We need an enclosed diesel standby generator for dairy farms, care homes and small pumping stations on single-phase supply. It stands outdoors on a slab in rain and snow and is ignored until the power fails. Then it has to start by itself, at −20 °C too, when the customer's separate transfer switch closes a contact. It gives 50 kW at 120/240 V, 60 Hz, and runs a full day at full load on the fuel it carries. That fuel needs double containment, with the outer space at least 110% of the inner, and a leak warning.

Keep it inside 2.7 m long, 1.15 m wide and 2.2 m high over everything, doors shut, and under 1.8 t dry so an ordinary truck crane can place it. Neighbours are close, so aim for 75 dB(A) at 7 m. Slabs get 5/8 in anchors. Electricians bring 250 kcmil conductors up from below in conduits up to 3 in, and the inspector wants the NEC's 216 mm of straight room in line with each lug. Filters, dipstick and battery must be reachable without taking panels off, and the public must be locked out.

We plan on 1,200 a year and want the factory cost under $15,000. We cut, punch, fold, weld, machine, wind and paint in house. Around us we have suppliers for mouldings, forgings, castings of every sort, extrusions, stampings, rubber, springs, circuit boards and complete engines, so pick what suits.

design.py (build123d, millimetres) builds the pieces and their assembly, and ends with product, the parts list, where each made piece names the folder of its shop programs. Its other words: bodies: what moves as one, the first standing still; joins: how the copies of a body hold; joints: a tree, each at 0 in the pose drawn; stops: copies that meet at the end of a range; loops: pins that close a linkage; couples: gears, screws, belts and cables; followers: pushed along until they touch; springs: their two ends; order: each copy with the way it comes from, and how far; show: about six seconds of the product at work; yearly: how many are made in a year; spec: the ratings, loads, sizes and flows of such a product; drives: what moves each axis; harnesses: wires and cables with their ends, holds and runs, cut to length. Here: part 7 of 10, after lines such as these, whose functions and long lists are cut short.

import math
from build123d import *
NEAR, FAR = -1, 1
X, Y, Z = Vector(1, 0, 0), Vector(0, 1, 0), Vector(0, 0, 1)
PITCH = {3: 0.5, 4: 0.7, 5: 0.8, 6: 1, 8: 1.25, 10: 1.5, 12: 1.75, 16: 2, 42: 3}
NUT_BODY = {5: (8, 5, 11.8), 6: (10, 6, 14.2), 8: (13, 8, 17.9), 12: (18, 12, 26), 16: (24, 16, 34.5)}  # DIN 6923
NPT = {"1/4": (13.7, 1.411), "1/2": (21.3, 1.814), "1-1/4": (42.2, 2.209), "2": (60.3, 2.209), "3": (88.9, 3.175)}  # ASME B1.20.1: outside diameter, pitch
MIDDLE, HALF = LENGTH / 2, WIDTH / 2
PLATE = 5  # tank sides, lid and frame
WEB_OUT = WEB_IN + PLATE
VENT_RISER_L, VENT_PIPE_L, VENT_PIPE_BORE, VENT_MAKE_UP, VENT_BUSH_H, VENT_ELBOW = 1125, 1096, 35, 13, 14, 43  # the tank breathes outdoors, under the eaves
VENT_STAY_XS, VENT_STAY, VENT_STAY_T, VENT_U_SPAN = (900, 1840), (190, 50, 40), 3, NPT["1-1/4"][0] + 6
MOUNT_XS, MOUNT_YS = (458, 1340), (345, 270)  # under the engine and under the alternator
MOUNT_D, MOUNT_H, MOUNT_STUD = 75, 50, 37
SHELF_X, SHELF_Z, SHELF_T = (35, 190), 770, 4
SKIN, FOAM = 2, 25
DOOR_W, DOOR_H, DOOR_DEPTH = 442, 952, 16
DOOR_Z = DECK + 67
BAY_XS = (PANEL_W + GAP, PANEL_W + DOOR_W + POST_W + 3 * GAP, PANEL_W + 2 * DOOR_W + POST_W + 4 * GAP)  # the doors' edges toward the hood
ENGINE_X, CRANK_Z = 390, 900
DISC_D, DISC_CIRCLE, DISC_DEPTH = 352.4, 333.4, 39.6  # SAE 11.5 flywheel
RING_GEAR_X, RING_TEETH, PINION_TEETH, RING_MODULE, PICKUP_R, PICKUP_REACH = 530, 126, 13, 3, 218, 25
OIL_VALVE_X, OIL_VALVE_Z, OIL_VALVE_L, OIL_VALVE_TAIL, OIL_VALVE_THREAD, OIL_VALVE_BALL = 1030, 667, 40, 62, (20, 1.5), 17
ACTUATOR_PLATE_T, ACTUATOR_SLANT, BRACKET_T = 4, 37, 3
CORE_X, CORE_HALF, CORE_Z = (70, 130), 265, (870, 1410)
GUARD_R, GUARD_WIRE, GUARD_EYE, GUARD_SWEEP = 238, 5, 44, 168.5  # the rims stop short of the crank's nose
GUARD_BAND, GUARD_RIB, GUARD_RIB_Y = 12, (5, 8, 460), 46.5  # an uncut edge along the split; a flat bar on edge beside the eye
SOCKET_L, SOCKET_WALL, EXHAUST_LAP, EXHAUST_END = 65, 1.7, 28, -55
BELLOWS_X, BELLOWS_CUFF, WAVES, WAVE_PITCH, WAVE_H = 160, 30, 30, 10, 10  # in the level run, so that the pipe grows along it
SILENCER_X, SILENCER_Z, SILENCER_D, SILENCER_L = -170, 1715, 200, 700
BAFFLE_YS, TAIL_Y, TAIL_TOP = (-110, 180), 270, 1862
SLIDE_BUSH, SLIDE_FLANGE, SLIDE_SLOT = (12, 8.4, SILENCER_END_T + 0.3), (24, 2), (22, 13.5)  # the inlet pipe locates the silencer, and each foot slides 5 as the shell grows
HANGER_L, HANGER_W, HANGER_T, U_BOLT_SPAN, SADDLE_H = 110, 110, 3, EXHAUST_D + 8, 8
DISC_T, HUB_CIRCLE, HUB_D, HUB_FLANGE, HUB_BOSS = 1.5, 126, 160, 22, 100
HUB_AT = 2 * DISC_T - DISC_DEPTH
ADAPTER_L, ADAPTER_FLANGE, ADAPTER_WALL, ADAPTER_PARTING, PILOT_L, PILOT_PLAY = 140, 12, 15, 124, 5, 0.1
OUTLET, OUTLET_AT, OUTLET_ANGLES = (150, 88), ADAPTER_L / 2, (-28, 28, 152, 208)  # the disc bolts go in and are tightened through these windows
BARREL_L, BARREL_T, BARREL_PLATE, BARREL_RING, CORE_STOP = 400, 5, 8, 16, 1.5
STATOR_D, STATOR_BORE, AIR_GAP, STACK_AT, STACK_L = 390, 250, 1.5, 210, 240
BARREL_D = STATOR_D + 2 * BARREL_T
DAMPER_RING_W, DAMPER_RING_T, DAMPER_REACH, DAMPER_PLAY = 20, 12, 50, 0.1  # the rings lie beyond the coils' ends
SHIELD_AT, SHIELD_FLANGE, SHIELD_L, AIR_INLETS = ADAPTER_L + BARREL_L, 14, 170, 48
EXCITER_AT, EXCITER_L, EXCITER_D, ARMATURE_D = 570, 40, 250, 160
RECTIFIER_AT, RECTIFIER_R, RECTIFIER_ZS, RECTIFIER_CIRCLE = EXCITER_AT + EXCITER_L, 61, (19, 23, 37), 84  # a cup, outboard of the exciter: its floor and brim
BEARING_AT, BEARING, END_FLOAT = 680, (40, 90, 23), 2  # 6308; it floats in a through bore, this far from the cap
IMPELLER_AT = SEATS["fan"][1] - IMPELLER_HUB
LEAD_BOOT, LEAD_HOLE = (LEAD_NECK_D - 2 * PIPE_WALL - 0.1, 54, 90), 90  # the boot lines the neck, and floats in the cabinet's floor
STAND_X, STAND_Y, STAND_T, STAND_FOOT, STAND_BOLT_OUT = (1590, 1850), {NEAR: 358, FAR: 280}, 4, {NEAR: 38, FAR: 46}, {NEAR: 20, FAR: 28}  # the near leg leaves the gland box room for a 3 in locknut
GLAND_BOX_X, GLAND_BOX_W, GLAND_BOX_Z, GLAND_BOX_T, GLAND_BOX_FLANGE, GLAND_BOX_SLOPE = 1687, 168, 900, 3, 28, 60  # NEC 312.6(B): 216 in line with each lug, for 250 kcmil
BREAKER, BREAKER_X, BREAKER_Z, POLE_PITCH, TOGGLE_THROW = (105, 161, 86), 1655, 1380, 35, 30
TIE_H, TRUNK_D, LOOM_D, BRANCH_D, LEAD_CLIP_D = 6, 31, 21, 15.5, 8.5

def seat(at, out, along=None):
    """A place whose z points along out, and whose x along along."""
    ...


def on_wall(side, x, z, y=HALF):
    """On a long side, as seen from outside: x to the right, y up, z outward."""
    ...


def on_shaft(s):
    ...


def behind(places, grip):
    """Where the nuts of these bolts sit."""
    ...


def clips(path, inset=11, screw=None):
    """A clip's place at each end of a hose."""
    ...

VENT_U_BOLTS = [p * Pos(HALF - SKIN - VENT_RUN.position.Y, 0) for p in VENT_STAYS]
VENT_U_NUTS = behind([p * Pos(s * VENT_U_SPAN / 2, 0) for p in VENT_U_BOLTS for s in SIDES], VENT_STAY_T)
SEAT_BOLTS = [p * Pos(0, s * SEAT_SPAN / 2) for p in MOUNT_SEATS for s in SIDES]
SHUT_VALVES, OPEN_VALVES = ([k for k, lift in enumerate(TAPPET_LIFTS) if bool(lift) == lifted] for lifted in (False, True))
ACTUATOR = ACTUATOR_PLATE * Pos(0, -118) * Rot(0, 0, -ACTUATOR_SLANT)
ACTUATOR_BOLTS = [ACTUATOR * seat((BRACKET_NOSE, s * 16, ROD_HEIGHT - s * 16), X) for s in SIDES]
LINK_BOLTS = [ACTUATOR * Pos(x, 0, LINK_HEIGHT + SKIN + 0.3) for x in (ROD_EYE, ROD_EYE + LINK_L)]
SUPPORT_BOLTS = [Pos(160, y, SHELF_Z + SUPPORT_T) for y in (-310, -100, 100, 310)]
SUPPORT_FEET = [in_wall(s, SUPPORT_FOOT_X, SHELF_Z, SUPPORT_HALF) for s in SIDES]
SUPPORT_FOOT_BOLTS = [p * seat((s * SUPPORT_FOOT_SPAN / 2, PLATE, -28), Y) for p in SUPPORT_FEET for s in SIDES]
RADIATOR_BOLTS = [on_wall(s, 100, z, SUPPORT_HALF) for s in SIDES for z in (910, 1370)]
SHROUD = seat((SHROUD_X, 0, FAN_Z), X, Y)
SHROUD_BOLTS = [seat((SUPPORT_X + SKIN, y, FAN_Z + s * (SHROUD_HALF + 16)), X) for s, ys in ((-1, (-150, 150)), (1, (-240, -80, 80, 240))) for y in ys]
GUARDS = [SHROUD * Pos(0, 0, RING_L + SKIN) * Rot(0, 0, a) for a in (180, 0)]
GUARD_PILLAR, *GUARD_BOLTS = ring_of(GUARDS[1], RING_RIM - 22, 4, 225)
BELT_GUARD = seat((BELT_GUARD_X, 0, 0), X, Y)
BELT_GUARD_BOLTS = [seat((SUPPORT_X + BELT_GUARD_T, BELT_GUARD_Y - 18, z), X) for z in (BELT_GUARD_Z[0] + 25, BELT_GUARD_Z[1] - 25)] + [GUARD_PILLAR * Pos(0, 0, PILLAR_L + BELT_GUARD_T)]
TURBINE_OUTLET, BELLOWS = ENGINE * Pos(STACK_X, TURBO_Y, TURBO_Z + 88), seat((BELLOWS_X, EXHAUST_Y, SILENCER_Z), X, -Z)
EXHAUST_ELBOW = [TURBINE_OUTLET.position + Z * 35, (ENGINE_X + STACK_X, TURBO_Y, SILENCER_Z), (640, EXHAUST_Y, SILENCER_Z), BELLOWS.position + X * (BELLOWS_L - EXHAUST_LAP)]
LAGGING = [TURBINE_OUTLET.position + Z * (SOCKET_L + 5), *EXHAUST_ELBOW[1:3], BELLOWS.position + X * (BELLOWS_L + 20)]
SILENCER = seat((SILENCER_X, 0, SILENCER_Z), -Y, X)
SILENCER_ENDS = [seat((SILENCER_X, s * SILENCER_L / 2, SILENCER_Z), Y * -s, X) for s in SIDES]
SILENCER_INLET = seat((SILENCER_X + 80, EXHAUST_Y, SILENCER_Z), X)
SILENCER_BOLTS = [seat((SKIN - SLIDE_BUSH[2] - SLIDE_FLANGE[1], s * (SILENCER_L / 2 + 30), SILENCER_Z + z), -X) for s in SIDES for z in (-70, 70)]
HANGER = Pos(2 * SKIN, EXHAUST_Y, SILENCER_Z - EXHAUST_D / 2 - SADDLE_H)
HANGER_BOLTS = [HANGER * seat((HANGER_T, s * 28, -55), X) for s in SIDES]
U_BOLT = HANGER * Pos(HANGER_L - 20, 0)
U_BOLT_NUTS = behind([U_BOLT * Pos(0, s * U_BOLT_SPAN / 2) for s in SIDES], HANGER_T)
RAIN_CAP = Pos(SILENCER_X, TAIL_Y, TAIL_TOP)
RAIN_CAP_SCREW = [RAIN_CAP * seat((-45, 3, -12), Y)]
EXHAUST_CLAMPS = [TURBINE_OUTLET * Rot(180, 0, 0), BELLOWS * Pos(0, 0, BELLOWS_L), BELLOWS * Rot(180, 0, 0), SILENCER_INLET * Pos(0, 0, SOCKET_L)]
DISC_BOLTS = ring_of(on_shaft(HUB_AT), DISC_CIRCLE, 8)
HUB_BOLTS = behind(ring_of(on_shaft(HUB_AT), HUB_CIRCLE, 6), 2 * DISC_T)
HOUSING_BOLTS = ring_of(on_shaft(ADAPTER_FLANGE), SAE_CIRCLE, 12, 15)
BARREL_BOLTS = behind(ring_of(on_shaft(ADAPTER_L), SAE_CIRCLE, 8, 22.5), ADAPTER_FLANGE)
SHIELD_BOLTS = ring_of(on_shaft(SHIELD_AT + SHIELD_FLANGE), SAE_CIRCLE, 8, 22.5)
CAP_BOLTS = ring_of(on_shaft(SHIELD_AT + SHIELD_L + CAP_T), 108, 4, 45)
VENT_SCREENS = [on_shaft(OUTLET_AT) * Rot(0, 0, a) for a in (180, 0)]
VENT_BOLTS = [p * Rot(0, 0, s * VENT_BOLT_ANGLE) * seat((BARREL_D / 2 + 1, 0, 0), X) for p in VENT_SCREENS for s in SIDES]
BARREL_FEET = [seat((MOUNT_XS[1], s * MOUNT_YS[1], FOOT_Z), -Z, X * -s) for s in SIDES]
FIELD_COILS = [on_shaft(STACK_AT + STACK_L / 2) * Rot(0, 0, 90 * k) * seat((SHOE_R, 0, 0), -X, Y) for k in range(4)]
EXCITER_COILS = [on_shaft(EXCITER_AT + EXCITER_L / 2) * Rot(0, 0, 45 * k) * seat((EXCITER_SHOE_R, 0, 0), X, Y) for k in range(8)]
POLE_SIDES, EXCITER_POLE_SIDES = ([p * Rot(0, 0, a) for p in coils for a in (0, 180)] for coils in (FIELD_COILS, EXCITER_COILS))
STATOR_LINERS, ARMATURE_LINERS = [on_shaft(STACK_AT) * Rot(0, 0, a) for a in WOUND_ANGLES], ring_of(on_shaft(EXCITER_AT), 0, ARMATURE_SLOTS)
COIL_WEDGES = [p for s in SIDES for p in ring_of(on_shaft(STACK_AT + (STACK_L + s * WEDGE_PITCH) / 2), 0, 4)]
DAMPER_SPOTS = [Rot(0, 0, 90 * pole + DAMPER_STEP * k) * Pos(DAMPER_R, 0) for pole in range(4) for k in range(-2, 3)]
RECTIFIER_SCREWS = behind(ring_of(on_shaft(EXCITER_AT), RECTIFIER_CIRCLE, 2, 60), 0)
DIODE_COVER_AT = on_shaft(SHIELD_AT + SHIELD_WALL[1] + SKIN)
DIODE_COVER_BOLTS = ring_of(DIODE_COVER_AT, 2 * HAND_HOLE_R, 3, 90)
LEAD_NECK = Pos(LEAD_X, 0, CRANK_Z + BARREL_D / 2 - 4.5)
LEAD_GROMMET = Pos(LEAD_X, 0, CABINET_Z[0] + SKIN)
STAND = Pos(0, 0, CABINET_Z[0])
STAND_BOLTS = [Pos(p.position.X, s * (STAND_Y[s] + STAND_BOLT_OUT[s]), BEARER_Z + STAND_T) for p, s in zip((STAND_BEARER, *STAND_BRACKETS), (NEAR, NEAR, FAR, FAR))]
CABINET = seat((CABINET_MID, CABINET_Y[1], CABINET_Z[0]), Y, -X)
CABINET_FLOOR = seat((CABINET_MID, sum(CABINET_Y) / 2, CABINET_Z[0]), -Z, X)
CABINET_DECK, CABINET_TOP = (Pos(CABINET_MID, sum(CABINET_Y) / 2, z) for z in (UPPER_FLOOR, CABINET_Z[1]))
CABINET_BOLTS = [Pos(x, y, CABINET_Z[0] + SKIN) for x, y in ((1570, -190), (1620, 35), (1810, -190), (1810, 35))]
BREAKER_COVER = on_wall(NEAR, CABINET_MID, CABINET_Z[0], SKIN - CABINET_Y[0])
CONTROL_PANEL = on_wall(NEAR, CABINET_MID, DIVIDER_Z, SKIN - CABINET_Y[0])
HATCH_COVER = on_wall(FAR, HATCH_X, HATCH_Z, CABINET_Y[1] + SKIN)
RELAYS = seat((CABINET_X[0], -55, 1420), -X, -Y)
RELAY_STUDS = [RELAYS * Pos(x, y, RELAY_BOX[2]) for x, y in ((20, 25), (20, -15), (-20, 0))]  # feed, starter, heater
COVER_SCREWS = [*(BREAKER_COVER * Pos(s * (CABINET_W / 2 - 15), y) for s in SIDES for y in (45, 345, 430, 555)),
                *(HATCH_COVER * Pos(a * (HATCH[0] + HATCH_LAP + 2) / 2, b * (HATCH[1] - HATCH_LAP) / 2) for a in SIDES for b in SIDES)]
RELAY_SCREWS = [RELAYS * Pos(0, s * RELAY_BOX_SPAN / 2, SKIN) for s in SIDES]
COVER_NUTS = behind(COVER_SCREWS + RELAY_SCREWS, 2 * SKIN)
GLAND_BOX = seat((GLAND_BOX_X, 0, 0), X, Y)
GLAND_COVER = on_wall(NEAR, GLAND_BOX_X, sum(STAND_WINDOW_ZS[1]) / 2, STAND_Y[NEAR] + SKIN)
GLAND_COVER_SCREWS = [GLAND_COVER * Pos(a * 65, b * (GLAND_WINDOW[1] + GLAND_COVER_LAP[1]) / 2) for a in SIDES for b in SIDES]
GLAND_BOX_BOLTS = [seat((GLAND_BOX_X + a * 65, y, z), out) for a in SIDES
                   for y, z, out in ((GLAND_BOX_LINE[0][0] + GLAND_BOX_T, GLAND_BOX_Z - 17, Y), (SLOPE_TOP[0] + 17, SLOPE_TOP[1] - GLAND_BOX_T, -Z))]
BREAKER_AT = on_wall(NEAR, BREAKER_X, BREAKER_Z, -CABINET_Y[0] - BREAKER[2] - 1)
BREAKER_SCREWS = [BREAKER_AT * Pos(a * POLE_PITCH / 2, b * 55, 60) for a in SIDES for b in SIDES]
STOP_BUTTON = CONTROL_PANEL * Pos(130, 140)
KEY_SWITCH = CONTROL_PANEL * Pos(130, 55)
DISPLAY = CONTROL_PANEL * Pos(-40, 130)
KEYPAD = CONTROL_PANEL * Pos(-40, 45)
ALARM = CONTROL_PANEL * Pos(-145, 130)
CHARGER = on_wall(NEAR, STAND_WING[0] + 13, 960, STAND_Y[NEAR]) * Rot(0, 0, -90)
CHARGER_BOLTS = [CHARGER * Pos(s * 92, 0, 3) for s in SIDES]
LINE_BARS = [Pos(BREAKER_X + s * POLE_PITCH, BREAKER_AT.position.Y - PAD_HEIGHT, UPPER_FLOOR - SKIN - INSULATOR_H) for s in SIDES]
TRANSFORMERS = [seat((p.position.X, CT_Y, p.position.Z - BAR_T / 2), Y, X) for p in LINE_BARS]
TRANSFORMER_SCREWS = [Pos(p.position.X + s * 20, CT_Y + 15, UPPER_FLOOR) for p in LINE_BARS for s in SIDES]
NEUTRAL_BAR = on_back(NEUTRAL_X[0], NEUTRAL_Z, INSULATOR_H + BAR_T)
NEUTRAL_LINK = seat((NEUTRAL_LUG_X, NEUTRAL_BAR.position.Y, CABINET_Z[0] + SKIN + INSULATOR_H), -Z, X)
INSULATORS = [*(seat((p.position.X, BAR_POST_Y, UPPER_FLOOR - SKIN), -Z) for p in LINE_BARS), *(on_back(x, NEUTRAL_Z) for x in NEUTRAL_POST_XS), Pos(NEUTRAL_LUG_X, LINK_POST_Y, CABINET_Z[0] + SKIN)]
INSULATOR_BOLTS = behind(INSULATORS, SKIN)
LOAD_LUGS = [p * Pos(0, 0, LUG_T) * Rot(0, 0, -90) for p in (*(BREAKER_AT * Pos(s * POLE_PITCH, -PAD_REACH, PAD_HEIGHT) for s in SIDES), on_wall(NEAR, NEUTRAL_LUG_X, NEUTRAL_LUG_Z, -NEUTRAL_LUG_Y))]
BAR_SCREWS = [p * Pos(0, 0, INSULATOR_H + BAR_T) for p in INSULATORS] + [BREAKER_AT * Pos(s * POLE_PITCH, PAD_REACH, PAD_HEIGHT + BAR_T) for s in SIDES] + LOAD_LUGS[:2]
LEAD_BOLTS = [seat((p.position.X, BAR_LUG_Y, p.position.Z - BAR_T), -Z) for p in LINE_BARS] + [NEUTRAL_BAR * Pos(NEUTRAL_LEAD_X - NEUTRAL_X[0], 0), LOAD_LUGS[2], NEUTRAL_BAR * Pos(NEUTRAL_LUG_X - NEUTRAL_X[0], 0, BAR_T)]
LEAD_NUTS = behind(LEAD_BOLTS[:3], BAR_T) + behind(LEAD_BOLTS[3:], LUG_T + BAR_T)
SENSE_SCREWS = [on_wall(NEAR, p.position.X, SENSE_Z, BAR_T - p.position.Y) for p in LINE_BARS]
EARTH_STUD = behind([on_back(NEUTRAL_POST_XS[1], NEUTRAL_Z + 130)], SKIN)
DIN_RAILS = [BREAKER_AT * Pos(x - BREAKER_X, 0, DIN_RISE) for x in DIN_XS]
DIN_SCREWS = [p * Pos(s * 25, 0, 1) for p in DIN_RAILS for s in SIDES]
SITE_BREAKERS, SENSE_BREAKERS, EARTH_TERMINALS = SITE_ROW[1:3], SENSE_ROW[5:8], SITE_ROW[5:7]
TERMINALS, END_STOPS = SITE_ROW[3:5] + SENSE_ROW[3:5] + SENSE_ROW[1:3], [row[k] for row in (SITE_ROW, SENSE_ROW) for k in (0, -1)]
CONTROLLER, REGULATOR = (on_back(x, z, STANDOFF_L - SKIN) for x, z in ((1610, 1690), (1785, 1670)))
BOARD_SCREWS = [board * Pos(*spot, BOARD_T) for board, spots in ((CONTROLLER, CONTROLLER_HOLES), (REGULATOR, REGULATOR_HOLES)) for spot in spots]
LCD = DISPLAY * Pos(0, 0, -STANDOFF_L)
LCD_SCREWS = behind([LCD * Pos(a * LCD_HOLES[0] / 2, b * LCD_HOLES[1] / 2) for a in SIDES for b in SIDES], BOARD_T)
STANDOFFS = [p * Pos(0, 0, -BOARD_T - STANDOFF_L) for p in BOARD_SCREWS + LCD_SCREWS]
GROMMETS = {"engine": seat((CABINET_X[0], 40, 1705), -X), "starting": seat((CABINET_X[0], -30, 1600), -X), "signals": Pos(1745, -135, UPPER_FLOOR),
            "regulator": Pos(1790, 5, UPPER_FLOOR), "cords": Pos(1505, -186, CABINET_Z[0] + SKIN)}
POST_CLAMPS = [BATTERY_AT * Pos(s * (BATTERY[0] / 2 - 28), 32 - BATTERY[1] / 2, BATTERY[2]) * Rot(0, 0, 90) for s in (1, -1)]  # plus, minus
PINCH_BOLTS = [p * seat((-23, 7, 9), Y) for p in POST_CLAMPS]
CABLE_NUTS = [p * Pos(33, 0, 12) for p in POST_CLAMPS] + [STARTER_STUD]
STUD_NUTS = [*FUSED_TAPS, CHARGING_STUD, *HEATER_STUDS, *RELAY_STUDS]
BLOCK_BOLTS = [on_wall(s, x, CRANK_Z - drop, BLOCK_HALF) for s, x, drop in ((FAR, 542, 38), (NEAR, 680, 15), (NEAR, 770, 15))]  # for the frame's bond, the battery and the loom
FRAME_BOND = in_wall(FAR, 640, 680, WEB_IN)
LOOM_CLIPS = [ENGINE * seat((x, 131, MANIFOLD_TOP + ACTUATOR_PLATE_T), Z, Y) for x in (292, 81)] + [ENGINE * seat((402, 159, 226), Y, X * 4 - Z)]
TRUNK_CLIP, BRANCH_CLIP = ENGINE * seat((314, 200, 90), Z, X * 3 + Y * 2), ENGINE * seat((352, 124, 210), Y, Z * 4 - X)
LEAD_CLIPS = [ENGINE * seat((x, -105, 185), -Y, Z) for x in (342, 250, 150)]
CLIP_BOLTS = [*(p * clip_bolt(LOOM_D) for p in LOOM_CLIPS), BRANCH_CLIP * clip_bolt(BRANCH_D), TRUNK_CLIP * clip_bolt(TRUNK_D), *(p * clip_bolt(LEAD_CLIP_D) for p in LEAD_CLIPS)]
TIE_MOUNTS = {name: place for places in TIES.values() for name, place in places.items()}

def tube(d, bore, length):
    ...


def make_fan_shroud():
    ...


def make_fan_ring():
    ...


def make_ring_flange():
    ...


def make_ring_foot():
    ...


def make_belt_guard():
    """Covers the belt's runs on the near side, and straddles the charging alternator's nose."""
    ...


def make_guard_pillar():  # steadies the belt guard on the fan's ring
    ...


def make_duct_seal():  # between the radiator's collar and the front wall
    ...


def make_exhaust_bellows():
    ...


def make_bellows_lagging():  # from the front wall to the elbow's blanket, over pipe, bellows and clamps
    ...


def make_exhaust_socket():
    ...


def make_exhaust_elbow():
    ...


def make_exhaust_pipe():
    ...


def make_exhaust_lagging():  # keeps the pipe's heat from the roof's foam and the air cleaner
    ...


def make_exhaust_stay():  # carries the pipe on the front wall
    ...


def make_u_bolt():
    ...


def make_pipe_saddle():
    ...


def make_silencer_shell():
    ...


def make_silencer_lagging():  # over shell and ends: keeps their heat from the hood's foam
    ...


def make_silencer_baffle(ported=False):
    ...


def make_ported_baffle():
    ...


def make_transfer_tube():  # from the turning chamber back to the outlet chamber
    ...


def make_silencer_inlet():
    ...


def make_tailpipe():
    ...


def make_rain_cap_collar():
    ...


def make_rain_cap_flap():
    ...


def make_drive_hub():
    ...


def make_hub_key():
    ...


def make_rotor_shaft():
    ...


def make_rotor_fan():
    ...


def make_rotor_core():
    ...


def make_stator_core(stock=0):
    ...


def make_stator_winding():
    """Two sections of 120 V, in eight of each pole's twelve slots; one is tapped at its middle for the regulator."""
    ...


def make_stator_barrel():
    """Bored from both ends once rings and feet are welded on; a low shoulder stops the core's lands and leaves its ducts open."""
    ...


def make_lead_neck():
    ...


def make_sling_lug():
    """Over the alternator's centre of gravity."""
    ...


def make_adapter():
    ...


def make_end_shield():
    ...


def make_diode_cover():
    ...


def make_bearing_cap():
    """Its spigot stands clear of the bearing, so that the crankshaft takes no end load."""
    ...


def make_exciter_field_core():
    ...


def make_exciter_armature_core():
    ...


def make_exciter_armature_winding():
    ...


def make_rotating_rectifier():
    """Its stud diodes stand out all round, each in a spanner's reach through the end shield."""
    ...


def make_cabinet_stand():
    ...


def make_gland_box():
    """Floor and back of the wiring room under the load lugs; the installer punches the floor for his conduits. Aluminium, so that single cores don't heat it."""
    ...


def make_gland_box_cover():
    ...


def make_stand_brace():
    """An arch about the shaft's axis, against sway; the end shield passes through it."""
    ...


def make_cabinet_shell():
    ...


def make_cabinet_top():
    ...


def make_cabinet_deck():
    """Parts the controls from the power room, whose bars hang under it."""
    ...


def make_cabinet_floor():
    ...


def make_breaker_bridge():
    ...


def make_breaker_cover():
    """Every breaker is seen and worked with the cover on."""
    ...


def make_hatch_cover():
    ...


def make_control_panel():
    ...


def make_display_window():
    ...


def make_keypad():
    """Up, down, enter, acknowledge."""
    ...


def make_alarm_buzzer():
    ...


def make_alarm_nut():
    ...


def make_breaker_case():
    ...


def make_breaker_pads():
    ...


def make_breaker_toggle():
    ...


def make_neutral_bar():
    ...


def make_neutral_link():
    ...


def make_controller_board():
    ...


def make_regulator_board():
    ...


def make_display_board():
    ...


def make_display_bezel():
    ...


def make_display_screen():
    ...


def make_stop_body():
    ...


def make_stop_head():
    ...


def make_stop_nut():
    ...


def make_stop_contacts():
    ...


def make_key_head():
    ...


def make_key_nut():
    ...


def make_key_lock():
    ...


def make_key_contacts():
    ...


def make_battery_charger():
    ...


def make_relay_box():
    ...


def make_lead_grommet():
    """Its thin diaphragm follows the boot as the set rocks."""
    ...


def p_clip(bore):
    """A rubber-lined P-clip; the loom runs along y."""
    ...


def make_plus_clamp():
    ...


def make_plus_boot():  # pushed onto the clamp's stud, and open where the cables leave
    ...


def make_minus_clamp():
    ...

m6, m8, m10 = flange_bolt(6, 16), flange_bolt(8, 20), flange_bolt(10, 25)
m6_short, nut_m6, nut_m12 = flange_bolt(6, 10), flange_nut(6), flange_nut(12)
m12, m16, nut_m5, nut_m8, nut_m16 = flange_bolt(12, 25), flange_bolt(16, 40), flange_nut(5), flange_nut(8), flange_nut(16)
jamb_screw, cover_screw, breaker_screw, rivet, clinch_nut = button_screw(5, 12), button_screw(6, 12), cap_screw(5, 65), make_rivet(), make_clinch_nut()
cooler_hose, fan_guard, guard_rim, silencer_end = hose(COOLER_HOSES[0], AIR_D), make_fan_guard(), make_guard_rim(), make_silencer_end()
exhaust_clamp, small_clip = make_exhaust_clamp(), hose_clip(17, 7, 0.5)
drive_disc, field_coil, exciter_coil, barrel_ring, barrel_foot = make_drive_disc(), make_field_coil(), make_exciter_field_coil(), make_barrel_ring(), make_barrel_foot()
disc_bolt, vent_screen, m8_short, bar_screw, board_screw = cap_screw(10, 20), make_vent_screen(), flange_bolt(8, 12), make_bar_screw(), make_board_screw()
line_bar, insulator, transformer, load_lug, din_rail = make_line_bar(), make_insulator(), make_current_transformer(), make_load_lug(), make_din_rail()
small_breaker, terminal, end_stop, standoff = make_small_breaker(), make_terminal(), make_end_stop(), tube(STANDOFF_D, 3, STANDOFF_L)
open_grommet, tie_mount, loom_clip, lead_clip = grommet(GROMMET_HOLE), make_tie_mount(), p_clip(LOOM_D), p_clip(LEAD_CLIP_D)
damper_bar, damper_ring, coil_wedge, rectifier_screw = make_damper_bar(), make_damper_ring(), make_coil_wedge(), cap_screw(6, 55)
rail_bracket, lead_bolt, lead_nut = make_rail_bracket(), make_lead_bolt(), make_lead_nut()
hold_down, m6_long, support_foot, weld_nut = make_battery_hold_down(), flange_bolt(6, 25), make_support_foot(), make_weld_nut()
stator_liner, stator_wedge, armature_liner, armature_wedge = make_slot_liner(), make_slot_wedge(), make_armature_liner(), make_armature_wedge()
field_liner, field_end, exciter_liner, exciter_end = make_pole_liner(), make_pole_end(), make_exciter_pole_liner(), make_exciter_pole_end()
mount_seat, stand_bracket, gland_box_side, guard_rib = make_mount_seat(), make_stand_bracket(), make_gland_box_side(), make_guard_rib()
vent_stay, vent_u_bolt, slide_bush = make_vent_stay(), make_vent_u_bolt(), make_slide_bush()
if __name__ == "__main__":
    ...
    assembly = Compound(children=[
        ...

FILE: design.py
        *[p * m8 for p in SUPPORT_BOLTS + SUPPORT_FOOT_BOLTS + RADIATOR_BOLTS],  # Support bolt
        *[p * support_foot for p in SUPPORT_FEET],  # Support foot
        *[p * weld_nut for p in behind(SUPPORT_FOOT_BOLTS, PLATE + SHELF_T) + behind(SEAT_BOLTS, 2 * PLATE)],  # Frame nut
        SHROUD * make_fan_shroud(),  # Fan shroud-1
        SHROUD * make_fan_ring(),  # Fan ring-1
        SHROUD * make_ring_flange(),  # Ring flange-1
        SHROUD * make_ring_foot(),  # Ring foot-1
        *[p * m6_short for p in SHROUD_BOLTS],  # Shroud bolt
        *[p * fan_guard for p in GUARDS],  # Fan guard
        *[p * Pos(0, 0, GUARD_WIRE / 2) * Rot(0, 0, start) * guard_rim for p, start in zip(GUARDS, (-89, 89 - GUARD_SWEEP))],  # Guard rim
        *[p * seat((GUARD_RIB_Y, 0, GUARD_RIB[1] / 2), Y, X) * guard_rib for p in GUARDS],  # Guard rib
        *[p * m6_short for p in GUARD_BOLTS + BELT_GUARD_BOLTS],  # Guard bolt
        GUARD_PILLAR * make_guard_pillar(),  # Guard pillar-1
        *[p * nut_m6 for p in behind([GUARD_PILLAR, *GUARD_BOLTS], 2 * SKIN)],  # Guard nut
        BELT_GUARD * make_belt_guard(),  # Belt guard-1
        seat((2 * SKIN, 0, sum(CORE_Z) / 2), X, Y) * make_duct_seal(),  # Duct seal-1

        BELLOWS * make_exhaust_bellows(),  # Exhaust bellows-1
        BELLOWS * make_bellows_lagging(),  # Bellows lagging-1
        TURBINE_OUTLET * make_exhaust_socket(),  # Exhaust socket-1
        Pos(EXHAUST_ELBOW[0]) * make_exhaust_elbow(),  # Exhaust elbow-1
        BELLOWS * Pos(0, 0, EXHAUST_END - BELLOWS_X) * make_exhaust_pipe(),  # Exhaust pipe-1
        Pos(LAGGING[0]) * make_exhaust_lagging(),  # Exhaust lagging-1
        *[p * exhaust_clamp for p in EXHAUST_CLAMPS],  # Exhaust clamp
        HANGER * make_exhaust_stay(),  # Exhaust stay-1
        U_BOLT * make_u_bolt(),  # U bolt-1
        U_BOLT * make_pipe_saddle(),  # Pipe saddle-1
        SILENCER * make_silencer_shell(),  # Silencer shell-1
        *[p * silencer_end for p in SILENCER_ENDS],  # Silencer end
        SILENCER * Pos(0, 0, -BAFFLE_YS[0]) * make_ported_baffle(),  # Ported baffle-1
        SILENCER * Pos(0, 0, -BAFFLE_YS[1]) * make_silencer_baffle(),  # Silencer baffle-1
        SILENCER * Pos(-45, 0, -BAFFLE_YS[1] - 30) * make_transfer_tube(),  # Transfer tube-1
        SILENCER_INLET * make_silencer_inlet(),  # Silencer inlet-1
        Pos(SILENCER_X, TAIL_Y, SILENCER_Z) * make_tailpipe(),  # Tailpipe-1
        RAIN_CAP * make_rain_cap_collar(),  # Rain cap collar-1

        RAIN_CAP * make_rain_cap_flap(),  # Rain cap flap-1
        RAIN_CAP_SCREW[0] * jamb_screw,  # Rain cap screw-1
        behind(RAIN_CAP_SCREW, 6)[0] * nut_m5,  # Rain cap nut-1
        *[p * m8 for p in SILENCER_BOLTS + HANGER_BOLTS],  # Exhaust bolt
        *[p * nut_m8 for p in behind(SILENCER_BOLTS, SLIDE_FLANGE[1] + SLIDE_BUSH[2] + SKIN) + behind(HANGER_BOLTS, HANGER_T + SKIN) + U_BOLT_NUTS],  # Exhaust nut
        *[p * slide_bush for p in SILENCER_BOLTS],  # Slide bush
        SILENCER * make_silencer_lagging(),  # Silencer lagging-1

        *[on_shaft(k * DISC_T - DISC_DEPTH) * drive_disc for k in range(2)],  # Drive disc
        on_shaft(HUB_AT) * make_drive_hub(),  # Drive hub-1
        on_shaft(0) * make_hub_key(),  # Hub key-1
        *[p * m12 for p in HUB_BOLTS],  # Hub bolt
        *[p * disc_bolt for p in DISC_BOLTS],  # Disc bolt
        on_shaft(0) * make_rotor_shaft(),  # Rotor shaft-1
        on_shaft(IMPELLER_AT) * make_rotor_fan(),  # Rotor fan-1
        on_shaft(STACK_AT) * make_rotor_core(),  # Rotor core-1
        *[p * field_coil for p in FIELD_COILS],  # Field coil
        *[on_shaft(STACK_AT) * p * damper_bar for p in DAMPER_SPOTS],  # Damper bar
        *[on_shaft(STACK_AT + s) * damper_ring for s in (-DAMPER_REACH, STACK_L + DAMPER_REACH - DAMPER_RING_T)],  # Damper ring
        *[p * coil_wedge for p in COIL_WEDGES],  # Coil wedge
        *[p * field_liner for p in POLE_SIDES],  # Pole liner
        *[p * field_end for p in POLE_SIDES],  # Pole end
        on_shaft(RECTIFIER_AT) * make_rotating_rectifier(),  # Rotating rectifier-1
        *[p * rectifier_screw for p in RECTIFIER_SCREWS],  # Rectifier screw
        on_shaft(EXCITER_AT) * make_exciter_armature_core(),  # Exciter armature core-1
        on_shaft(EXCITER_AT) * make_exciter_armature_winding(),  # Exciter armature winding-1
        *[p * armature_liner for p in ARMATURE_LINERS],  # Armature liner
        *[p * armature_wedge for p in ARMATURE_LINERS],  # Armature wedge
        on_shaft(BEARING_AT) * tube(56, BEARING[0], BEARING[2]),  # Bearing inner ring-1
        on_shaft(BEARING_AT) * tube(BEARING[1], 56.1, BEARING[2]),  # Bearing outer ring-1
        on_shaft(0) * make_adapter(),  # Adapter-1
        *[p * vent_screen for p in VENT_SCREENS],  # Vent screen
        *[p * m6_short for p in VENT_BOLTS + DIODE_COVER_BOLTS],  # Alternator cover bolt
        on_shaft(ADAPTER_L) * make_stator_barrel(),  # Stator barrel-1
        *[on_shaft(s) * barrel_ring for s in (ADAPTER_L, SHIELD_AT - BARREL_RING)],  # Barrel ring
        *[p * barrel_foot for p in BARREL_FEET],  # Barrel foot
        on_wall(NEAR, MOUNT_XS[1], CRANK_Z + BARREL_D / 2, BARREL_PLATE / 2) * make_sling_lug(),  # Sling lug-1
        on_shaft(STACK_AT) * make_stator_core(),  # Stator core-1
        on_shaft(STACK_AT) * make_stator_winding(),  # Stator winding-1
        *[p * stator_liner for p in STATOR_LINERS],  # Slot liner
        *[p * stator_wedge for p in STATOR_LINERS],  # Slot wedge
        on_shaft(SHIELD_AT) * make_end_shield(),  # End shield-1
        on_shaft(EXCITER_AT) * make_exciter_field_core(),  # Exciter field core-1
        *[p * exciter_coil for p in EXCITER_COILS],  # Exciter field coil
        *[p * exciter_liner for p in EXCITER_POLE_SIDES],  # Exciter pole liner
        *[p * exciter_end for p in EXCITER_POLE_SIDES],  # Exciter pole end
        on_shaft(SHIELD_AT + SHIELD_L) * make_bearing_cap(),  # Bearing cap-1
        *[p * m10 for p in HOUSING_BOLTS],  # Housing bolt
        *[p * m10 for p in BARREL_BOLTS + SHIELD_BOLTS],  # Barrel bolt
        *[p * m6 for p in CAP_BOLTS],  # Cap bolt
        DIODE_COVER_AT * make_diode_cover(),  # Diode cover-1
        LEAD_NECK * make_lead_neck(),  # Lead neck-1
        LEAD_NECK * Pos(0, 0, -2) * tube(*LEAD_BOOT),  # Lead boot-1
        LEAD_GROMMET * make_lead_grommet(),  # Lead grommet-1

        STAND * make_cabinet_stand(),  # Cabinet stand-1
        seat((STAND_X[0] + STAND_T + 2, 0, CRANK_Z), X, Y) * make_stand_brace(),  # Stand brace-1
        *[p * m8 for p in STAND_BOLTS],  # Stand bolt
        CABINET * make_cabinet_shell(),  # Cabinet shell-1
        CABINET_FLOOR * make_cabinet_floor(),  # Cabinet floor-1
        CABINET_DECK * make_cabinet_deck(),  # Cabinet deck-1
        CABINET_TOP * make_cabinet_top(),  # Cabinet top-1
        *[p * m6 for p in CABINET_BOLTS],  # Cabinet bolt
        BREAKER_AT * make_breaker_bridge(),  # Breaker bridge-1
        BREAKER_AT * make_breaker_case(),  # Breaker case-1
        BREAKER_AT * make_breaker_pads(),  # Breaker pads-1
        BREAKER_AT * Pos(0, 0, BREAKER[2] - 26) * make_breaker_toggle(),  # Breaker toggle-1
        *[p * breaker_screw for p in BREAKER_SCREWS],  # Breaker screw
        BREAKER_COVER * make_breaker_cover(),  # Breaker cover-1
        CONTROL_PANEL * make_control_panel(),  # Control panel-1
        *[p * cover_screw for p in COVER_SCREWS + GLAND_COVER_SCREWS],  # Cover screw
        *[p * clinch_nut for p in COVER_NUTS],  # Cover nut
        HATCH_COVER * make_hatch_cover(),  # Hatch cover-1
        GLAND_BOX * make_gland_box(),  # Gland box-1
        *[GLAND_BOX * Pos(0, 0, z) * gland_box_side for z in (-GLAND_BOX_W / 2, GLAND_BOX_W / 2 + GLAND_BOX_T)],  # Gland box side
        GLAND_COVER * make_gland_box_cover(),  # Gland box cover-1
        *[p * m6_short for p in GLAND_BOX_BOLTS + CHARGER_BOLTS],  # Stand screw
        *[p * rail_bracket for p in DIN_RAILS],  # Rail bracket
        RELAYS * make_relay_box(),  # Relay box-1
        *[p * cover_screw for p in RELAY_SCREWS],  # Relay screw
        DISPLAY * Pos(0, 0, 2) * make_display_window(),  # Display window-1
        KEYPAD * make_keypad(),  # Keypad-1
        ALARM * make_alarm_buzzer(),  # Alarm buzzer-1
        behind([ALARM], SKIN)[0] * make_alarm_nut(),  # Alarm nut-1
        STOP_BUTTON * make_stop_body(),  # Stop button body-1
        STOP_BUTTON * make_stop_head(),  # Stop button head-1
        STOP_BUTTON * make_stop_nut(),  # Stop button nut-1
        STOP_BUTTON * make_stop_contacts(),  # Stop button contacts-1
        KEY_SWITCH * make_key_head(),  # Key switch head-1
        KEY_SWITCH * make_key_lock(),  # Key switch lock-1
        KEY_SWITCH * make_key_nut(),  # Key switch nut-1
        KEY_SWITCH * make_key_contacts(),  # Key switch contacts-1
        CHARGER * make_battery_charger(),  # Battery charger-1
        *[p * line_bar for p in LINE_BARS],  # Line bar
        NEUTRAL_BAR * make_neutral_bar(),  # Neutral bar-1
        NEUTRAL_LINK * make_neutral_link(),  # Neutral link-1
        *[p * insulator for p in INSULATORS],  # Insulator
        *[p * m8_short for p in INSULATOR_BOLTS],  # Insulator bolt
        *[p * transformer for p in TRANSFORMERS],  # Current transformer
        *[p * jamb_screw for p in TRANSFORMER_SCREWS + DIN_SCREWS],  # Cabinet screw
        *[p * load_lug for p in LOAD_LUGS],  # Load lug
        *[p * bar_screw for p in BAR_SCREWS],  # Bar screw
        *[p * lead_bolt for p in LEAD_BOLTS],  # Lead bolt
        *[p * lead_nut for p in LEAD_NUTS],  # Lead nut
        *[p * jamb_screw for p in SENSE_SCREWS],  # Sense screw
        EARTH_STUD[0] * m8,  # Earth stud-1
        behind(EARTH_STUD, SKIN)[0] * nut_m8,  # Earth nut-1
        *[p * din_rail for p in DIN_RAILS],  # DIN rail
        *[p * small_breaker for p in SITE_BREAKERS],  # Site breaker
        *[p * small_breaker for p in SENSE_BREAKERS],  # Regulator breaker
        *[p * terminal for p in TERMINALS],  # Terminal
        *[p * terminal for p in EARTH_TERMINALS],  # Earth terminal
        *[p * end_stop for p in END_STOPS],  # End stop
        *[p * standoff for p in STANDOFFS],  # Standoff
        CONTROLLER * make_controller_board(),  # Controller board-1
        REGULATOR * make_regulator_board(),  # Regulator board-1
        *[p * board_screw for p in BOARD_SCREWS + LCD_SCREWS],  # Board screw
        LCD * make_display_board(),  # Display board-1
        LCD * make_display_bezel(),  # Display bezel-1
        LCD * make_display_screen(),  # Display screen-1

        *[p * open_grommet for p in GROMMETS.values()],  # Grommet
        *[p * tie_mount for p in TIE_MOUNTS.values()],  # Tie mount
        *[p * loom_clip for p in LOOM_CLIPS],  # Loom clip
        TRUNK_CLIP * p_clip(TRUNK_D),  # Trunk clip-1
        BRANCH_CLIP * p_clip(BRANCH_D),  # Branch clip-1
        *[p * lead_clip for p in LEAD_CLIPS],  # Lead clip
        *[p * m6 for p in CLIP_BOLTS],  # Clip bolt
        POST_CLAMPS[0] * make_plus_clamp(),  # Plus clamp-1
        POST_CLAMPS[0] * make_plus_boot(),  # Plus boot-1
        POST_CLAMPS[1] * make_minus_clamp(),  # Minus clamp-1
        *[p * m6 for p in PINCH_BOLTS],  # Pinch bolt
        *[p * nut_m8 for p in CABLE_NUTS],  # Cable nut
        *[p * nut_m6 for p in STUD_NUTS],  # Stud nut
        *[p * m8 for p in BLOCK_BOLTS],  # Ground bolt
        FRAME_BOND * m8_short,  # Frame bond bolt-1
    ])


# ---------------------------------------------------------------- product

GREY, BLACK, ZINC, STAINLESS, ALLOY = "#5d646c paint", "#101114 paint", "zinc steel", "stainless steel", "aluminium"
YELLOW_ZINC, HOT_IRON = "#a39a66 zinc", "#46352f paint"
STEEL, SHEET, CORE_STEEL = "mild steel S235", "steel DC01", "electrical steel M400-50A"
DIESEL = "diesel engine 3.4 L, 4 cylinders, turbocharged, 63 kW at 1800 rpm, SAE 3 / 11.5, 12 V"
COOLING_PACK = "radiator 530 x 540 x 60 with charge cooler"
MOUNT = "rubber buffer mount 75 x 50 M12, two studs 37 mm"
DRAIN_VALVE = "bulkhead ball valve M20 x 1.5, with a barb for hose 10"
HINGE = "surface hinge 70 x 56 x 2, stainless"
LATCH = "folding T-handle cam latch with lock, stainless"
RAIN_FLAP = "exhaust rain cap 2.5 in"
SADDLE_CLAMP = "U-bolt M8 with saddle for tube 2.5 in"
MAIN_BREAKER = "generator main breaker 250 A, moulded case, 3 poles, 36 kA"
EMERGENCY_STOP = "emergency stop button 22 mm, 40 mm head, twist release, 2 NC"
MODE_SWITCH = "panel key switch 22 mm, 3 positions, maintained, 2 NO"
GOVERNOR = "linear governor actuator 12 V 4 A, stroke 8, spring return 6 to 20 N"
LCD_MODULE = "character display 20 x 4, 98 x 60, 5 V, I2C on a JST XH socket"
ALARM_UNIT = "panel buzzer with flashing red lamp 22 mm, 12 V 20 mA, 80 dB"
UP, DOWN, FRONT, REAR = [0, 0, 1], [0, 0, -1], [-1, 0, 0], [1, 0, 0]
HAND = {NEAR: "near", FAR: "far"}


def made(material, finish, *names):
    return {n: {"folder": n.lower().replace(" ", "_"), "material": material, "finish": finish} for n in names}


def bought(name, material, finish, grams, **more):
    return {"bought": name, "material": material, "finish": finish, "grams": grams, **more}


def thread(male, d, pitch, z0, z1):
    return [{"male": male, "d": d, "pitch": pitch, "from": [0, 0, z0], "to": [0, 0, z1]}]


def tapped(place, bolts, d, start, end, pitch=None):
    return [{"male": False, "d": d, "pitch": pitch or PITCH[d], "from": point(place.inverse() * p * Pos(0, 0, -start)), "to": point(place.inverse() * p * Pos(0, 0, -end))} for p in bolts]


def studs(place, seats, d, length):
    return [t | {"male": True} for t in tapped(place, seats, d, 0, -length)]


def bolts(d, length, grams, *names):
    return {n: bought(f"hex flange bolt M{d} x {length}, class 8.8, zinc plated, DIN 6921", "steel, class 8.8", ZINC, grams, threads=thread(True, d, PITCH[d], -PITCH[d], -length)) for n in names}


def nuts(d, grams, *names):
    return {n: bought(f"serrated flange nut M{d}, class 8, zinc plated, DIN 6923", "steel, class 8", ZINC, grams, threads=thread(False, d, PITCH[d], 0, NUT_BODY[d][1])) for n in names}


def point(place):
    return [round(v, 3) for v in place.position]


def axis(place, way=Z):
    return [round(v, 6) for v in (place * Pos(way)).position - place.position]


def each(name, count, first=1):
    return [f"{name}-{first + k}" for k in range(count)]


def joined(how, copies, *hosts):
    return [[c, h, how] for c in copies for h in hosts]


def paired(how, copies, hosts):
    return [[c, h, how] for c, h in zip(copies, hosts)]


def put(copies, way=None, travel=0, **more):
    return {"put": [copies] if isinstance(copies, str) else copies, **({"from": list(way), "travel": travel} if way else {}), **more}


def driven(name, places, travel=30, first=1):
    """The steps that bring these copies in, each along its own axis."""
    ways = {}
    for copy, place in zip(each(name, len(places), first), places):
        ways.setdefault(tuple(axis(place)), []).append(copy)
    return [put(copies, way, travel) for way, copies in ways.items()]


def moves(*legs):
    return [[round(v, 3) for v in leg] for leg in legs]


def reached(name, places, lift, way_out, first=1):
    """The same for copies that have no straight way: way_out gives the moves that follow lift."""
    ways = {}
    for copy, place in zip(each(name, len(places), first), places):
        path = moves(Vector(axis(place)) * lift, *way_out((place * Pos(0, 0, lift)).position))
        ways.setdefault(tuple(map(tuple, path)), put([], path=path))["put"].append(copy)
    return list(ways.values())


def sideways(at):
    return [Y * math.copysign(HALF, at.Y)]


def off_shaft(at):
    return [Vector(0, at.Y, at.Z - CRANK_Z).normalized() * 300]


def through_outlet(at):
    off = Vector(0, at.Y, at.Z - CRANK_Z)
    way = max((Y.rotate(Axis.X, a) for a in OUTLET_ANGLES), key=off.dot)
    return [way * 130 - off, way * 200]


def beaded(name, bead, path):
    return group(name.lower(), put(f"{name}-1"), *driven(bead, behind(clips(path), 0), 10))


def through_door(at):
    side, middle = math.copysign(1, at.Y), min((x + DOOR_W / 2 for x in BAY_XS), key=lambda x: abs(x - at.X))
    return [Y * (side * WEB_OUT - at.Y), Vector(middle - at.X, 0, DOOR_Z + DOOR_H / 2 - at.Z), Y * side * 120]


def group(name, *steps):
    return {"group": name, "steps": list(steps)}


def hinge(name, on, place, way, **more):
    return {"name": name, "type": "hinge", "on": on, "moves": name, "at": point(place), "axis": axis(place, way), **more}


# material, finish, grams; 323 kg in all, dry
ENGINE_PARTS = {
    "Engine block": ("cast iron", BLACK, 90000), "Timing case": ("cast iron", BLACK, 9500), "Water pump": ("cast iron", BLACK, 1500), "Sump": ("steel", BLACK, 6000),
    "Cylinder head": ("cast iron", BLACK, 35000), "Rocker cover": (ALLOY, ALLOY, 1500), "Breather": ("steel", BLACK, 400), "Breather hose": ("rubber NBR", "black rubber", 180),
    "Tappet cover": (ALLOY, ALLOY, 500), "Flywheel housing": ("cast iron", BLACK, 27000), "Crankshaft": ("steel", "steel", 31000), "Connecting rod": ("steel", "steel", 1600),
    "Piston": (ALLOY, ALLOY, 1300), "Flywheel": ("cast iron", "cast iron", 35000), "Crank pulley": ("cast iron", BLACK, 2800), "Fan pulley": ("cast iron", BLACK, 3200),
    "Idler gear": ("steel", "steel", 310), "Camshaft": ("steel", "steel", 4700), "Injection gear": ("steel", "steel", 1200), "Pushrod": ("steel", "steel", 200),
    "Rocker shaft": ("steel", "steel", 1300), "Rocker": ("steel", "steel", 75), "Valve": ("steel", "steel", 95), "Valve spring": ("spring steel", "blackened steel", 30),
    "Open valve spring": ("spring steel", "blackened steel", 30), "Oil pump": ("cast iron", "cast iron", 2200), "Oil filler cap": ("PA6", "black plastic", 50),
    "Charging pulley": ("steel", ZINC, 2400), "Fan belt": ("rubber", "black rubber", 130), "Charging alternator": (ALLOY, ALLOY, 3000), "Starter": ("steel", BLACK, 7500),
    "Block heater": ("brass", "brass", 300), "Dipstick": ("steel", "yellow paint", 150), "Intake manifold": (ALLOY, ALLOY, 3200), "Intake heater": (ALLOY, ALLOY, 240),
    "Intake elbow": (ALLOY, ALLOY, 900), "Exhaust manifold": ("cast iron", HOT_IRON, 6000), "Turbine housing": ("cast iron", HOT_IRON, 6800), "Turbo centre": ("cast iron", HOT_IRON, 700),
    "Compressor housing": (ALLOY, ALLOY, 1600), "Turbo rotor": ("steel", "steel", 280), "Turbo oil feed": ("steel", YELLOW_ZINC, 100), "Turbo oil drain": ("steel", YELLOW_ZINC, 120),
    "Thermostat housing": (ALLOY, ALLOY, 600), "Thermostat seat": ("stainless steel 304", STAINLESS, 9), "Thermostat valve": ("brass", "brass", 22), "Pump impeller": ("cast iron", "cast iron", 80),
    "Elbow bolt": ("steel", YELLOW_ZINC, 46), "Injection pump": (ALLOY, ALLOY, 9000), "Lift pump": ("cast iron", BLACK, 750), "Hand primer": (ALLOY, ALLOY, 60), "Plunger plug": ("steel", ZINC, 30),
    "Inlet banjo": ("steel", YELLOW_ZINC, 55), "Return banjo": ("steel", ZINC, 50), "Filter feed pipe": ("steel", YELLOW_ZINC, 170), "Gallery pipe": ("steel", YELLOW_ZINC, 130),
    "Leak off pipe": ("steel", YELLOW_ZINC, 100), "Speed lever": ("steel", YELLOW_ZINC, 80), "Governor lever": ("steel", YELLOW_ZINC, 85), "Governor spring": ("spring steel", ZINC, 8),
    "Injection pipes": ("steel", YELLOW_ZINC, 320), "Injector": ("steel", "blackened steel", 170), "Fuel filter head": (ALLOY, ALLOY, 350), "Fuel filter": ("steel", "#e8c010 paint", 300),
    "Main cap": ("cast iron", "cast iron", 950), "Main shell": ("steel", "tin", 100), "Rod shell": ("steel", "tin", 105), "Piston ring": ("cast iron", "blackened steel", 11),
    "Front seal": ("rubber NBR", "black rubber", 16), "Rear seal": ("rubber NBR", "black rubber", 40), "Head gasket": ("steel", "blackened steel", 640), "Sump banjo": ("steel", ZINC, 55),
    "Pivot bolt": ("steel", ZINC, 55), "Adjusting strap": ("steel", ZINC, 130), "Pump oil pipe": ("steel", YELLOW_ZINC, 55), "Pipe clamp": ("steel", YELLOW_ZINC, 40),
    "Oil filter head": (ALLOY, ALLOY, 1700), "Oil filter": ("steel", "white paint", 700), "Oil pressure sender": ("steel", "brass", 150)}
ENGINE_COUNTS = {"Main cap": 5, "Main shell": 5, "Connecting rod": 4, "Rod shell": 4, "Piston": 4, "Piston ring": 12, "Injector": 4, "Elbow bolt": 2,
                 "Pushrod": 8, "Rocker": 8, "Valve": 8, "Valve spring": len(SHUT_VALVES), "Open valve spring": len(OPEN_VALVES)}
ENGINE_COPIES = [c for name in ENGINE_PARTS for c in each(name, ENGINE_COUNTS.get(name, 1))]
CLAMP_THREADS = tapped(POST_CLAMPS[0], PINCH_BOLTS[:1], 6, 7, 14) + studs(POST_CLAMPS[0], CABLE_NUTS[:1], 8, 16)

pieces = {
    **made(STEEL, BLACK, "Tank side near", "Tank side far", "Tank rib", "Tank earth rib", "Tank gusset", "Basin", "Well end", "Tank lid", "Small coupling", "Port coupling", "Relief coupling",
           "Rail near", "Rail far", "Frame end", "Mount bearer", "Mount pedestal", "Mount seat", "Stand bearer", "Stand bracket", "Lifting plate", "Radiator shelf", "Battery tray", "Radiator support", "Support foot", "Guard rim", "Guard rib",
           "Actuator plate", "Actuator bracket", "Bracket gusset", "Bracket strap", "Stator barrel", "Barrel ring", "Barrel foot", "Sling lug", "Lead neck", "Bearing cap", "Cabinet stand", "Stand brace", "Breaker bridge", "Rail bracket"),
    **made(STEEL, "steel", "Inner tank", "Inner tank end", "Tank brace", "Tank stay", "Wall stiffener"),
    **made(SHEET, GREY, "Side panel near", "Side panel far", "Sill near", "Sill far", "Header near", "Header far", "Post near", "Post far", "Mullion", "End wall", "Front wall", "Roof", "Roof bow", "Seal ledge", "Vent stay", "Vent cowl",
           "Hood side near", "Hood side far", "Hood wrap", "Hood screen", "Screen rib", "Louvred door", "Plain door", "Breaker cover", "Control panel"),
    **made(SHEET, BLACK, "Fan shroud", "Fan ring", "Ring flange", "Ring foot", "Belt guard", "Gland plate", "Fan guard", "Vent screen", "Diode cover", "Cabinet shell", "Cabinet floor", "Cabinet deck", "Cabinet top", "Hatch cover", "Gland box cover", "Well cover"),
    **made("aluminium 5052-H32", ALLOY, "Gland box", "Gland box side"),
    **made("foam", "#2a2a2c foam", "Door lining", "Plain door lining", "Panel lining", "Post lining", "Roof lining", "Hood lining", "Hood side lining", "Duct seal"),
    **made(STEEL, YELLOW_ZINC, "Engine foot near", "Engine foot far", "Engine foot gusset", "Water pipe", "Water bead"),
    **made(STEEL, ZINC, "Charge pipe", "Air bead"),
    **made("stainless steel 304", STAINLESS, "Latch strike", "Governor link", "Exhaust socket", "Exhaust elbow", "Exhaust pipe", "Exhaust stay", "Silencer shell", "Silencer end", "Silencer baffle", "Ported baffle", "Transfer tube", "Silencer inlet", "Tailpipe"),
    **made("spring steel", "blackened steel", "Drive disc"),
    **made("steel C45", "steel", "Drive hub", "Rotor shaft"),
    **made("aluminium A356", ALLOY, "Rotor fan"),
    **made("cast iron", BLACK, "Adapter", "End shield"),
    **made(CORE_STEEL, "steel", "Rotor core", "Stator core", "Exciter armature core", "Exciter field core"),
    **made("copper winding", "copper", "Field coil", "Stator winding", "Exciter armature winding", "Exciter field coil"),
    **made("copper ETP", "copper", "Damper bar", "Damper ring"),
    **made("aramid paper", "#e6dcc0 plastic", "Slot liner", "Armature liner", "Pole liner", "Exciter pole liner"),
    **made("pultruded GRP", "#c8c89a plastic", "Coil wedge", "Slot wedge", "Armature wedge", "Pole end", "Exciter pole end"),
    **made("PC", "clear", "Display window"),
    **made("rubber NBR", "black rubber", "Gland gasket"),
    **made("copper ETP", "tin", "Line bar", "Neutral bar", "Neutral link"),
    **made("FR4", "green", "Controller board", "Regulator board"),
    **{name: bought(DIESEL, *sold) for name, sold in ENGINE_PARTS.items()},
    "Drain plug": bought("square head pipe plug 1/2 NPT", "steel", ZINC, 55, threads=thread(True, *NPT["1/2"], 3, -12)),
    "Fill neck": bought("fill riser 2 NPT with lockable cap", "steel", "green paint", 1300, threads=thread(True, *NPT["2"], 3, -16)),
    "Level gauge": bought("float level gauge 2 NPT with sender 33-240 ohm", ALLOY, ALLOY, 600, threads=thread(True, *NPT["2"], 3, -16)),
    "Vent bush": bought("reducing bush 2 x 1-1/4 NPT", "cast iron", ZINC, 390, threads=thread(True, *NPT["2"], 3, -16) + thread(False, *NPT["1-1/4"], VENT_BUSH_H, -4)),
    **{name: bought(f"ready-cut steel pipe 1-1/4 NPT x {length}, schedule 40", "steel", BLACK, grams,
                        threads=thread(True, *NPT["1-1/4"], 18, 0) + thread(True, *NPT["1-1/4"], length - 18, length))
       for name, length, grams in (("Vent riser", VENT_RISER_L, 3810), ("Vent pipe", VENT_PIPE_L, 3710))},
    "Vent U bolt": bought("U-bolt M6 for pipe 1-1/4 in", "steel", ZINC, 34, threads=[t | {"male": True} for t in tapped(VENT_U_BOLTS[0] * Rot(0, 0, 90), VENT_U_NUTS[:2], 6, 10, VENT_STAY_T - 18)]),

    "Vent grommet": bought("rubber grommet for a 67 mm hole, 67 x 60, 2 mm panel", "rubber NBR", "black rubber", 11),
    "Vent elbow": bought("pipe elbow 1-1/4 NPT, 90 degrees", "cast iron", BLACK, 460,
                         threads=tapped(Pos(), [seat(way * VENT_ELBOW, way) for way in (-Z, X)], NPT["1-1/4"][0], 0, VENT_MAKE_UP + 3, NPT["1-1/4"][1])),
    "Tank vent": bought("screened vent cap 1-1/4 NPT", ALLOY, ALLOY, 65, threads=thread(False, *NPT["1-1/4"], 0, VENT_MAKE_UP + 3)),
    "Leak switch": bought("leak float switch 2 NPT, 12 V 0.5 A", "PP", "white plastic", 200, threads=thread(True, *NPT["2"], 3, -16)),
    "Emergency vent": bought("emergency tank vent 3 NPT, 35 mbar", "cast iron", ZINC, 2600, threads=thread(True, *NPT["3"], 3, -18)),
    "Dip tube": bought("fuel dip tube 1/2 NPT with elbow for hose 10", "brass", "brass", 360, threads=thread(True, *NPT["1/2"], 3, -12)),
    "Bonding strap": bought("earth braid 25 mm2 with lug M8", "copper", "tin", 35),
    "Earth lug": bought("screw lug 16 to 70 mm2, M10", ALLOY, "tin", 70),
    "Oil valve": bought(DRAIN_VALVE, "brass", "nickel", 330, threads=thread(True, *OIL_VALVE_THREAD, 2, OIL_VALVE_TAIL)),
    "Oil valve ball": bought(DRAIN_VALVE, "brass", "red paint", 35),
    "Oil valve nut": bought("panel nut M20 x 1.5, 6 high", "brass", "nickel", 16, threads=thread(False, *OIL_VALVE_THREAD, 0, 6)),
    "Oil hose": bought("oil hose 10 x 17 x 330", "rubber NBR", "black rubber", 60, flexible=True),
    "Rail plug": bought("steel hole plug 70", "spring steel", "nickel", 50),
    "Mount lower plate": bought(MOUNT, ZINC, ZINC, 134.4, threads=thread(True, 12, PITCH[12], 0, -MOUNT_STUD)),
    "Mount rubber": bought(MOUNT, "rubber, 55 shore a", "black rubber", 217.7, flexible=True),
    "Mount upper plate": bought(MOUNT, ZINC, ZINC, 134.4, threads=thread(True, 12, PITCH[12], 0, -MOUNT_STUD)),
    "Battery": bought("lead-acid starter battery 12 V 74 Ah, 278 x 175 x 190", "PP", "black plastic", 18000),
    "Battery hold down": bought("battery hold-down block for a 10.5 base ledge, M6", "PA6-GF30", "black plastic", 44),
    "Battery charger": bought("battery charger 120 V to 12 V 10 A", ALLOY, ALLOY, 1600),
    "Relay box": bought("sealed relay box 12 V: starter relay 70 A with fuse 30 A, preheat relay 100 A, studs M6", "PBT-GF30", "black plastic", 340, threads=studs(RELAYS, RELAY_STUDS, 6, 12)),
    "Roof washer": bought("sealing washer M6 x 16, stainless with bonded EPDM", "stainless steel 304", STAINLESS, 1.6),
    "Door seal": bought("hollow bulb door seal 20 x 14, endless 2600", "rubber EPDM", "black rubber", 380, flexible=True),
    "Hinge jamb leaf": bought(HINGE, "stainless steel 304", STAINLESS, 55),
    "Hinge door leaf": bought(HINGE, "stainless steel 304", STAINLESS, 40),
    "Latch dish": bought(LATCH, "stainless steel 304", "chrome", 330),
    "Latch handle": bought(LATCH, "stainless steel 304", "chrome", 190),
    "Governor actuator": bought(GOVERNOR, "steel", ZINC, 1200, threads=tapped(ACTUATOR, ACTUATOR_BOLTS, 6, BRACKET_T, 12)),
    "Actuator rod": bought(GOVERNOR, "steel", ZINC, 100, threads=tapped(ACTUATOR, LINK_BOLTS[:1], 6, 0, 12)),
    "Speed pickup": bought("magnetic speed pickup M16 x 1.5, Deutsch DT socket", "stainless steel 304", STAINLESS, 90, threads=thread(True, 16, 1.5, 0, -PICKUP_REACH)),
    "Air cleaner": bought("dry air cleaner 200 x 250, outlet 70", "PP", "black plastic", 1400),
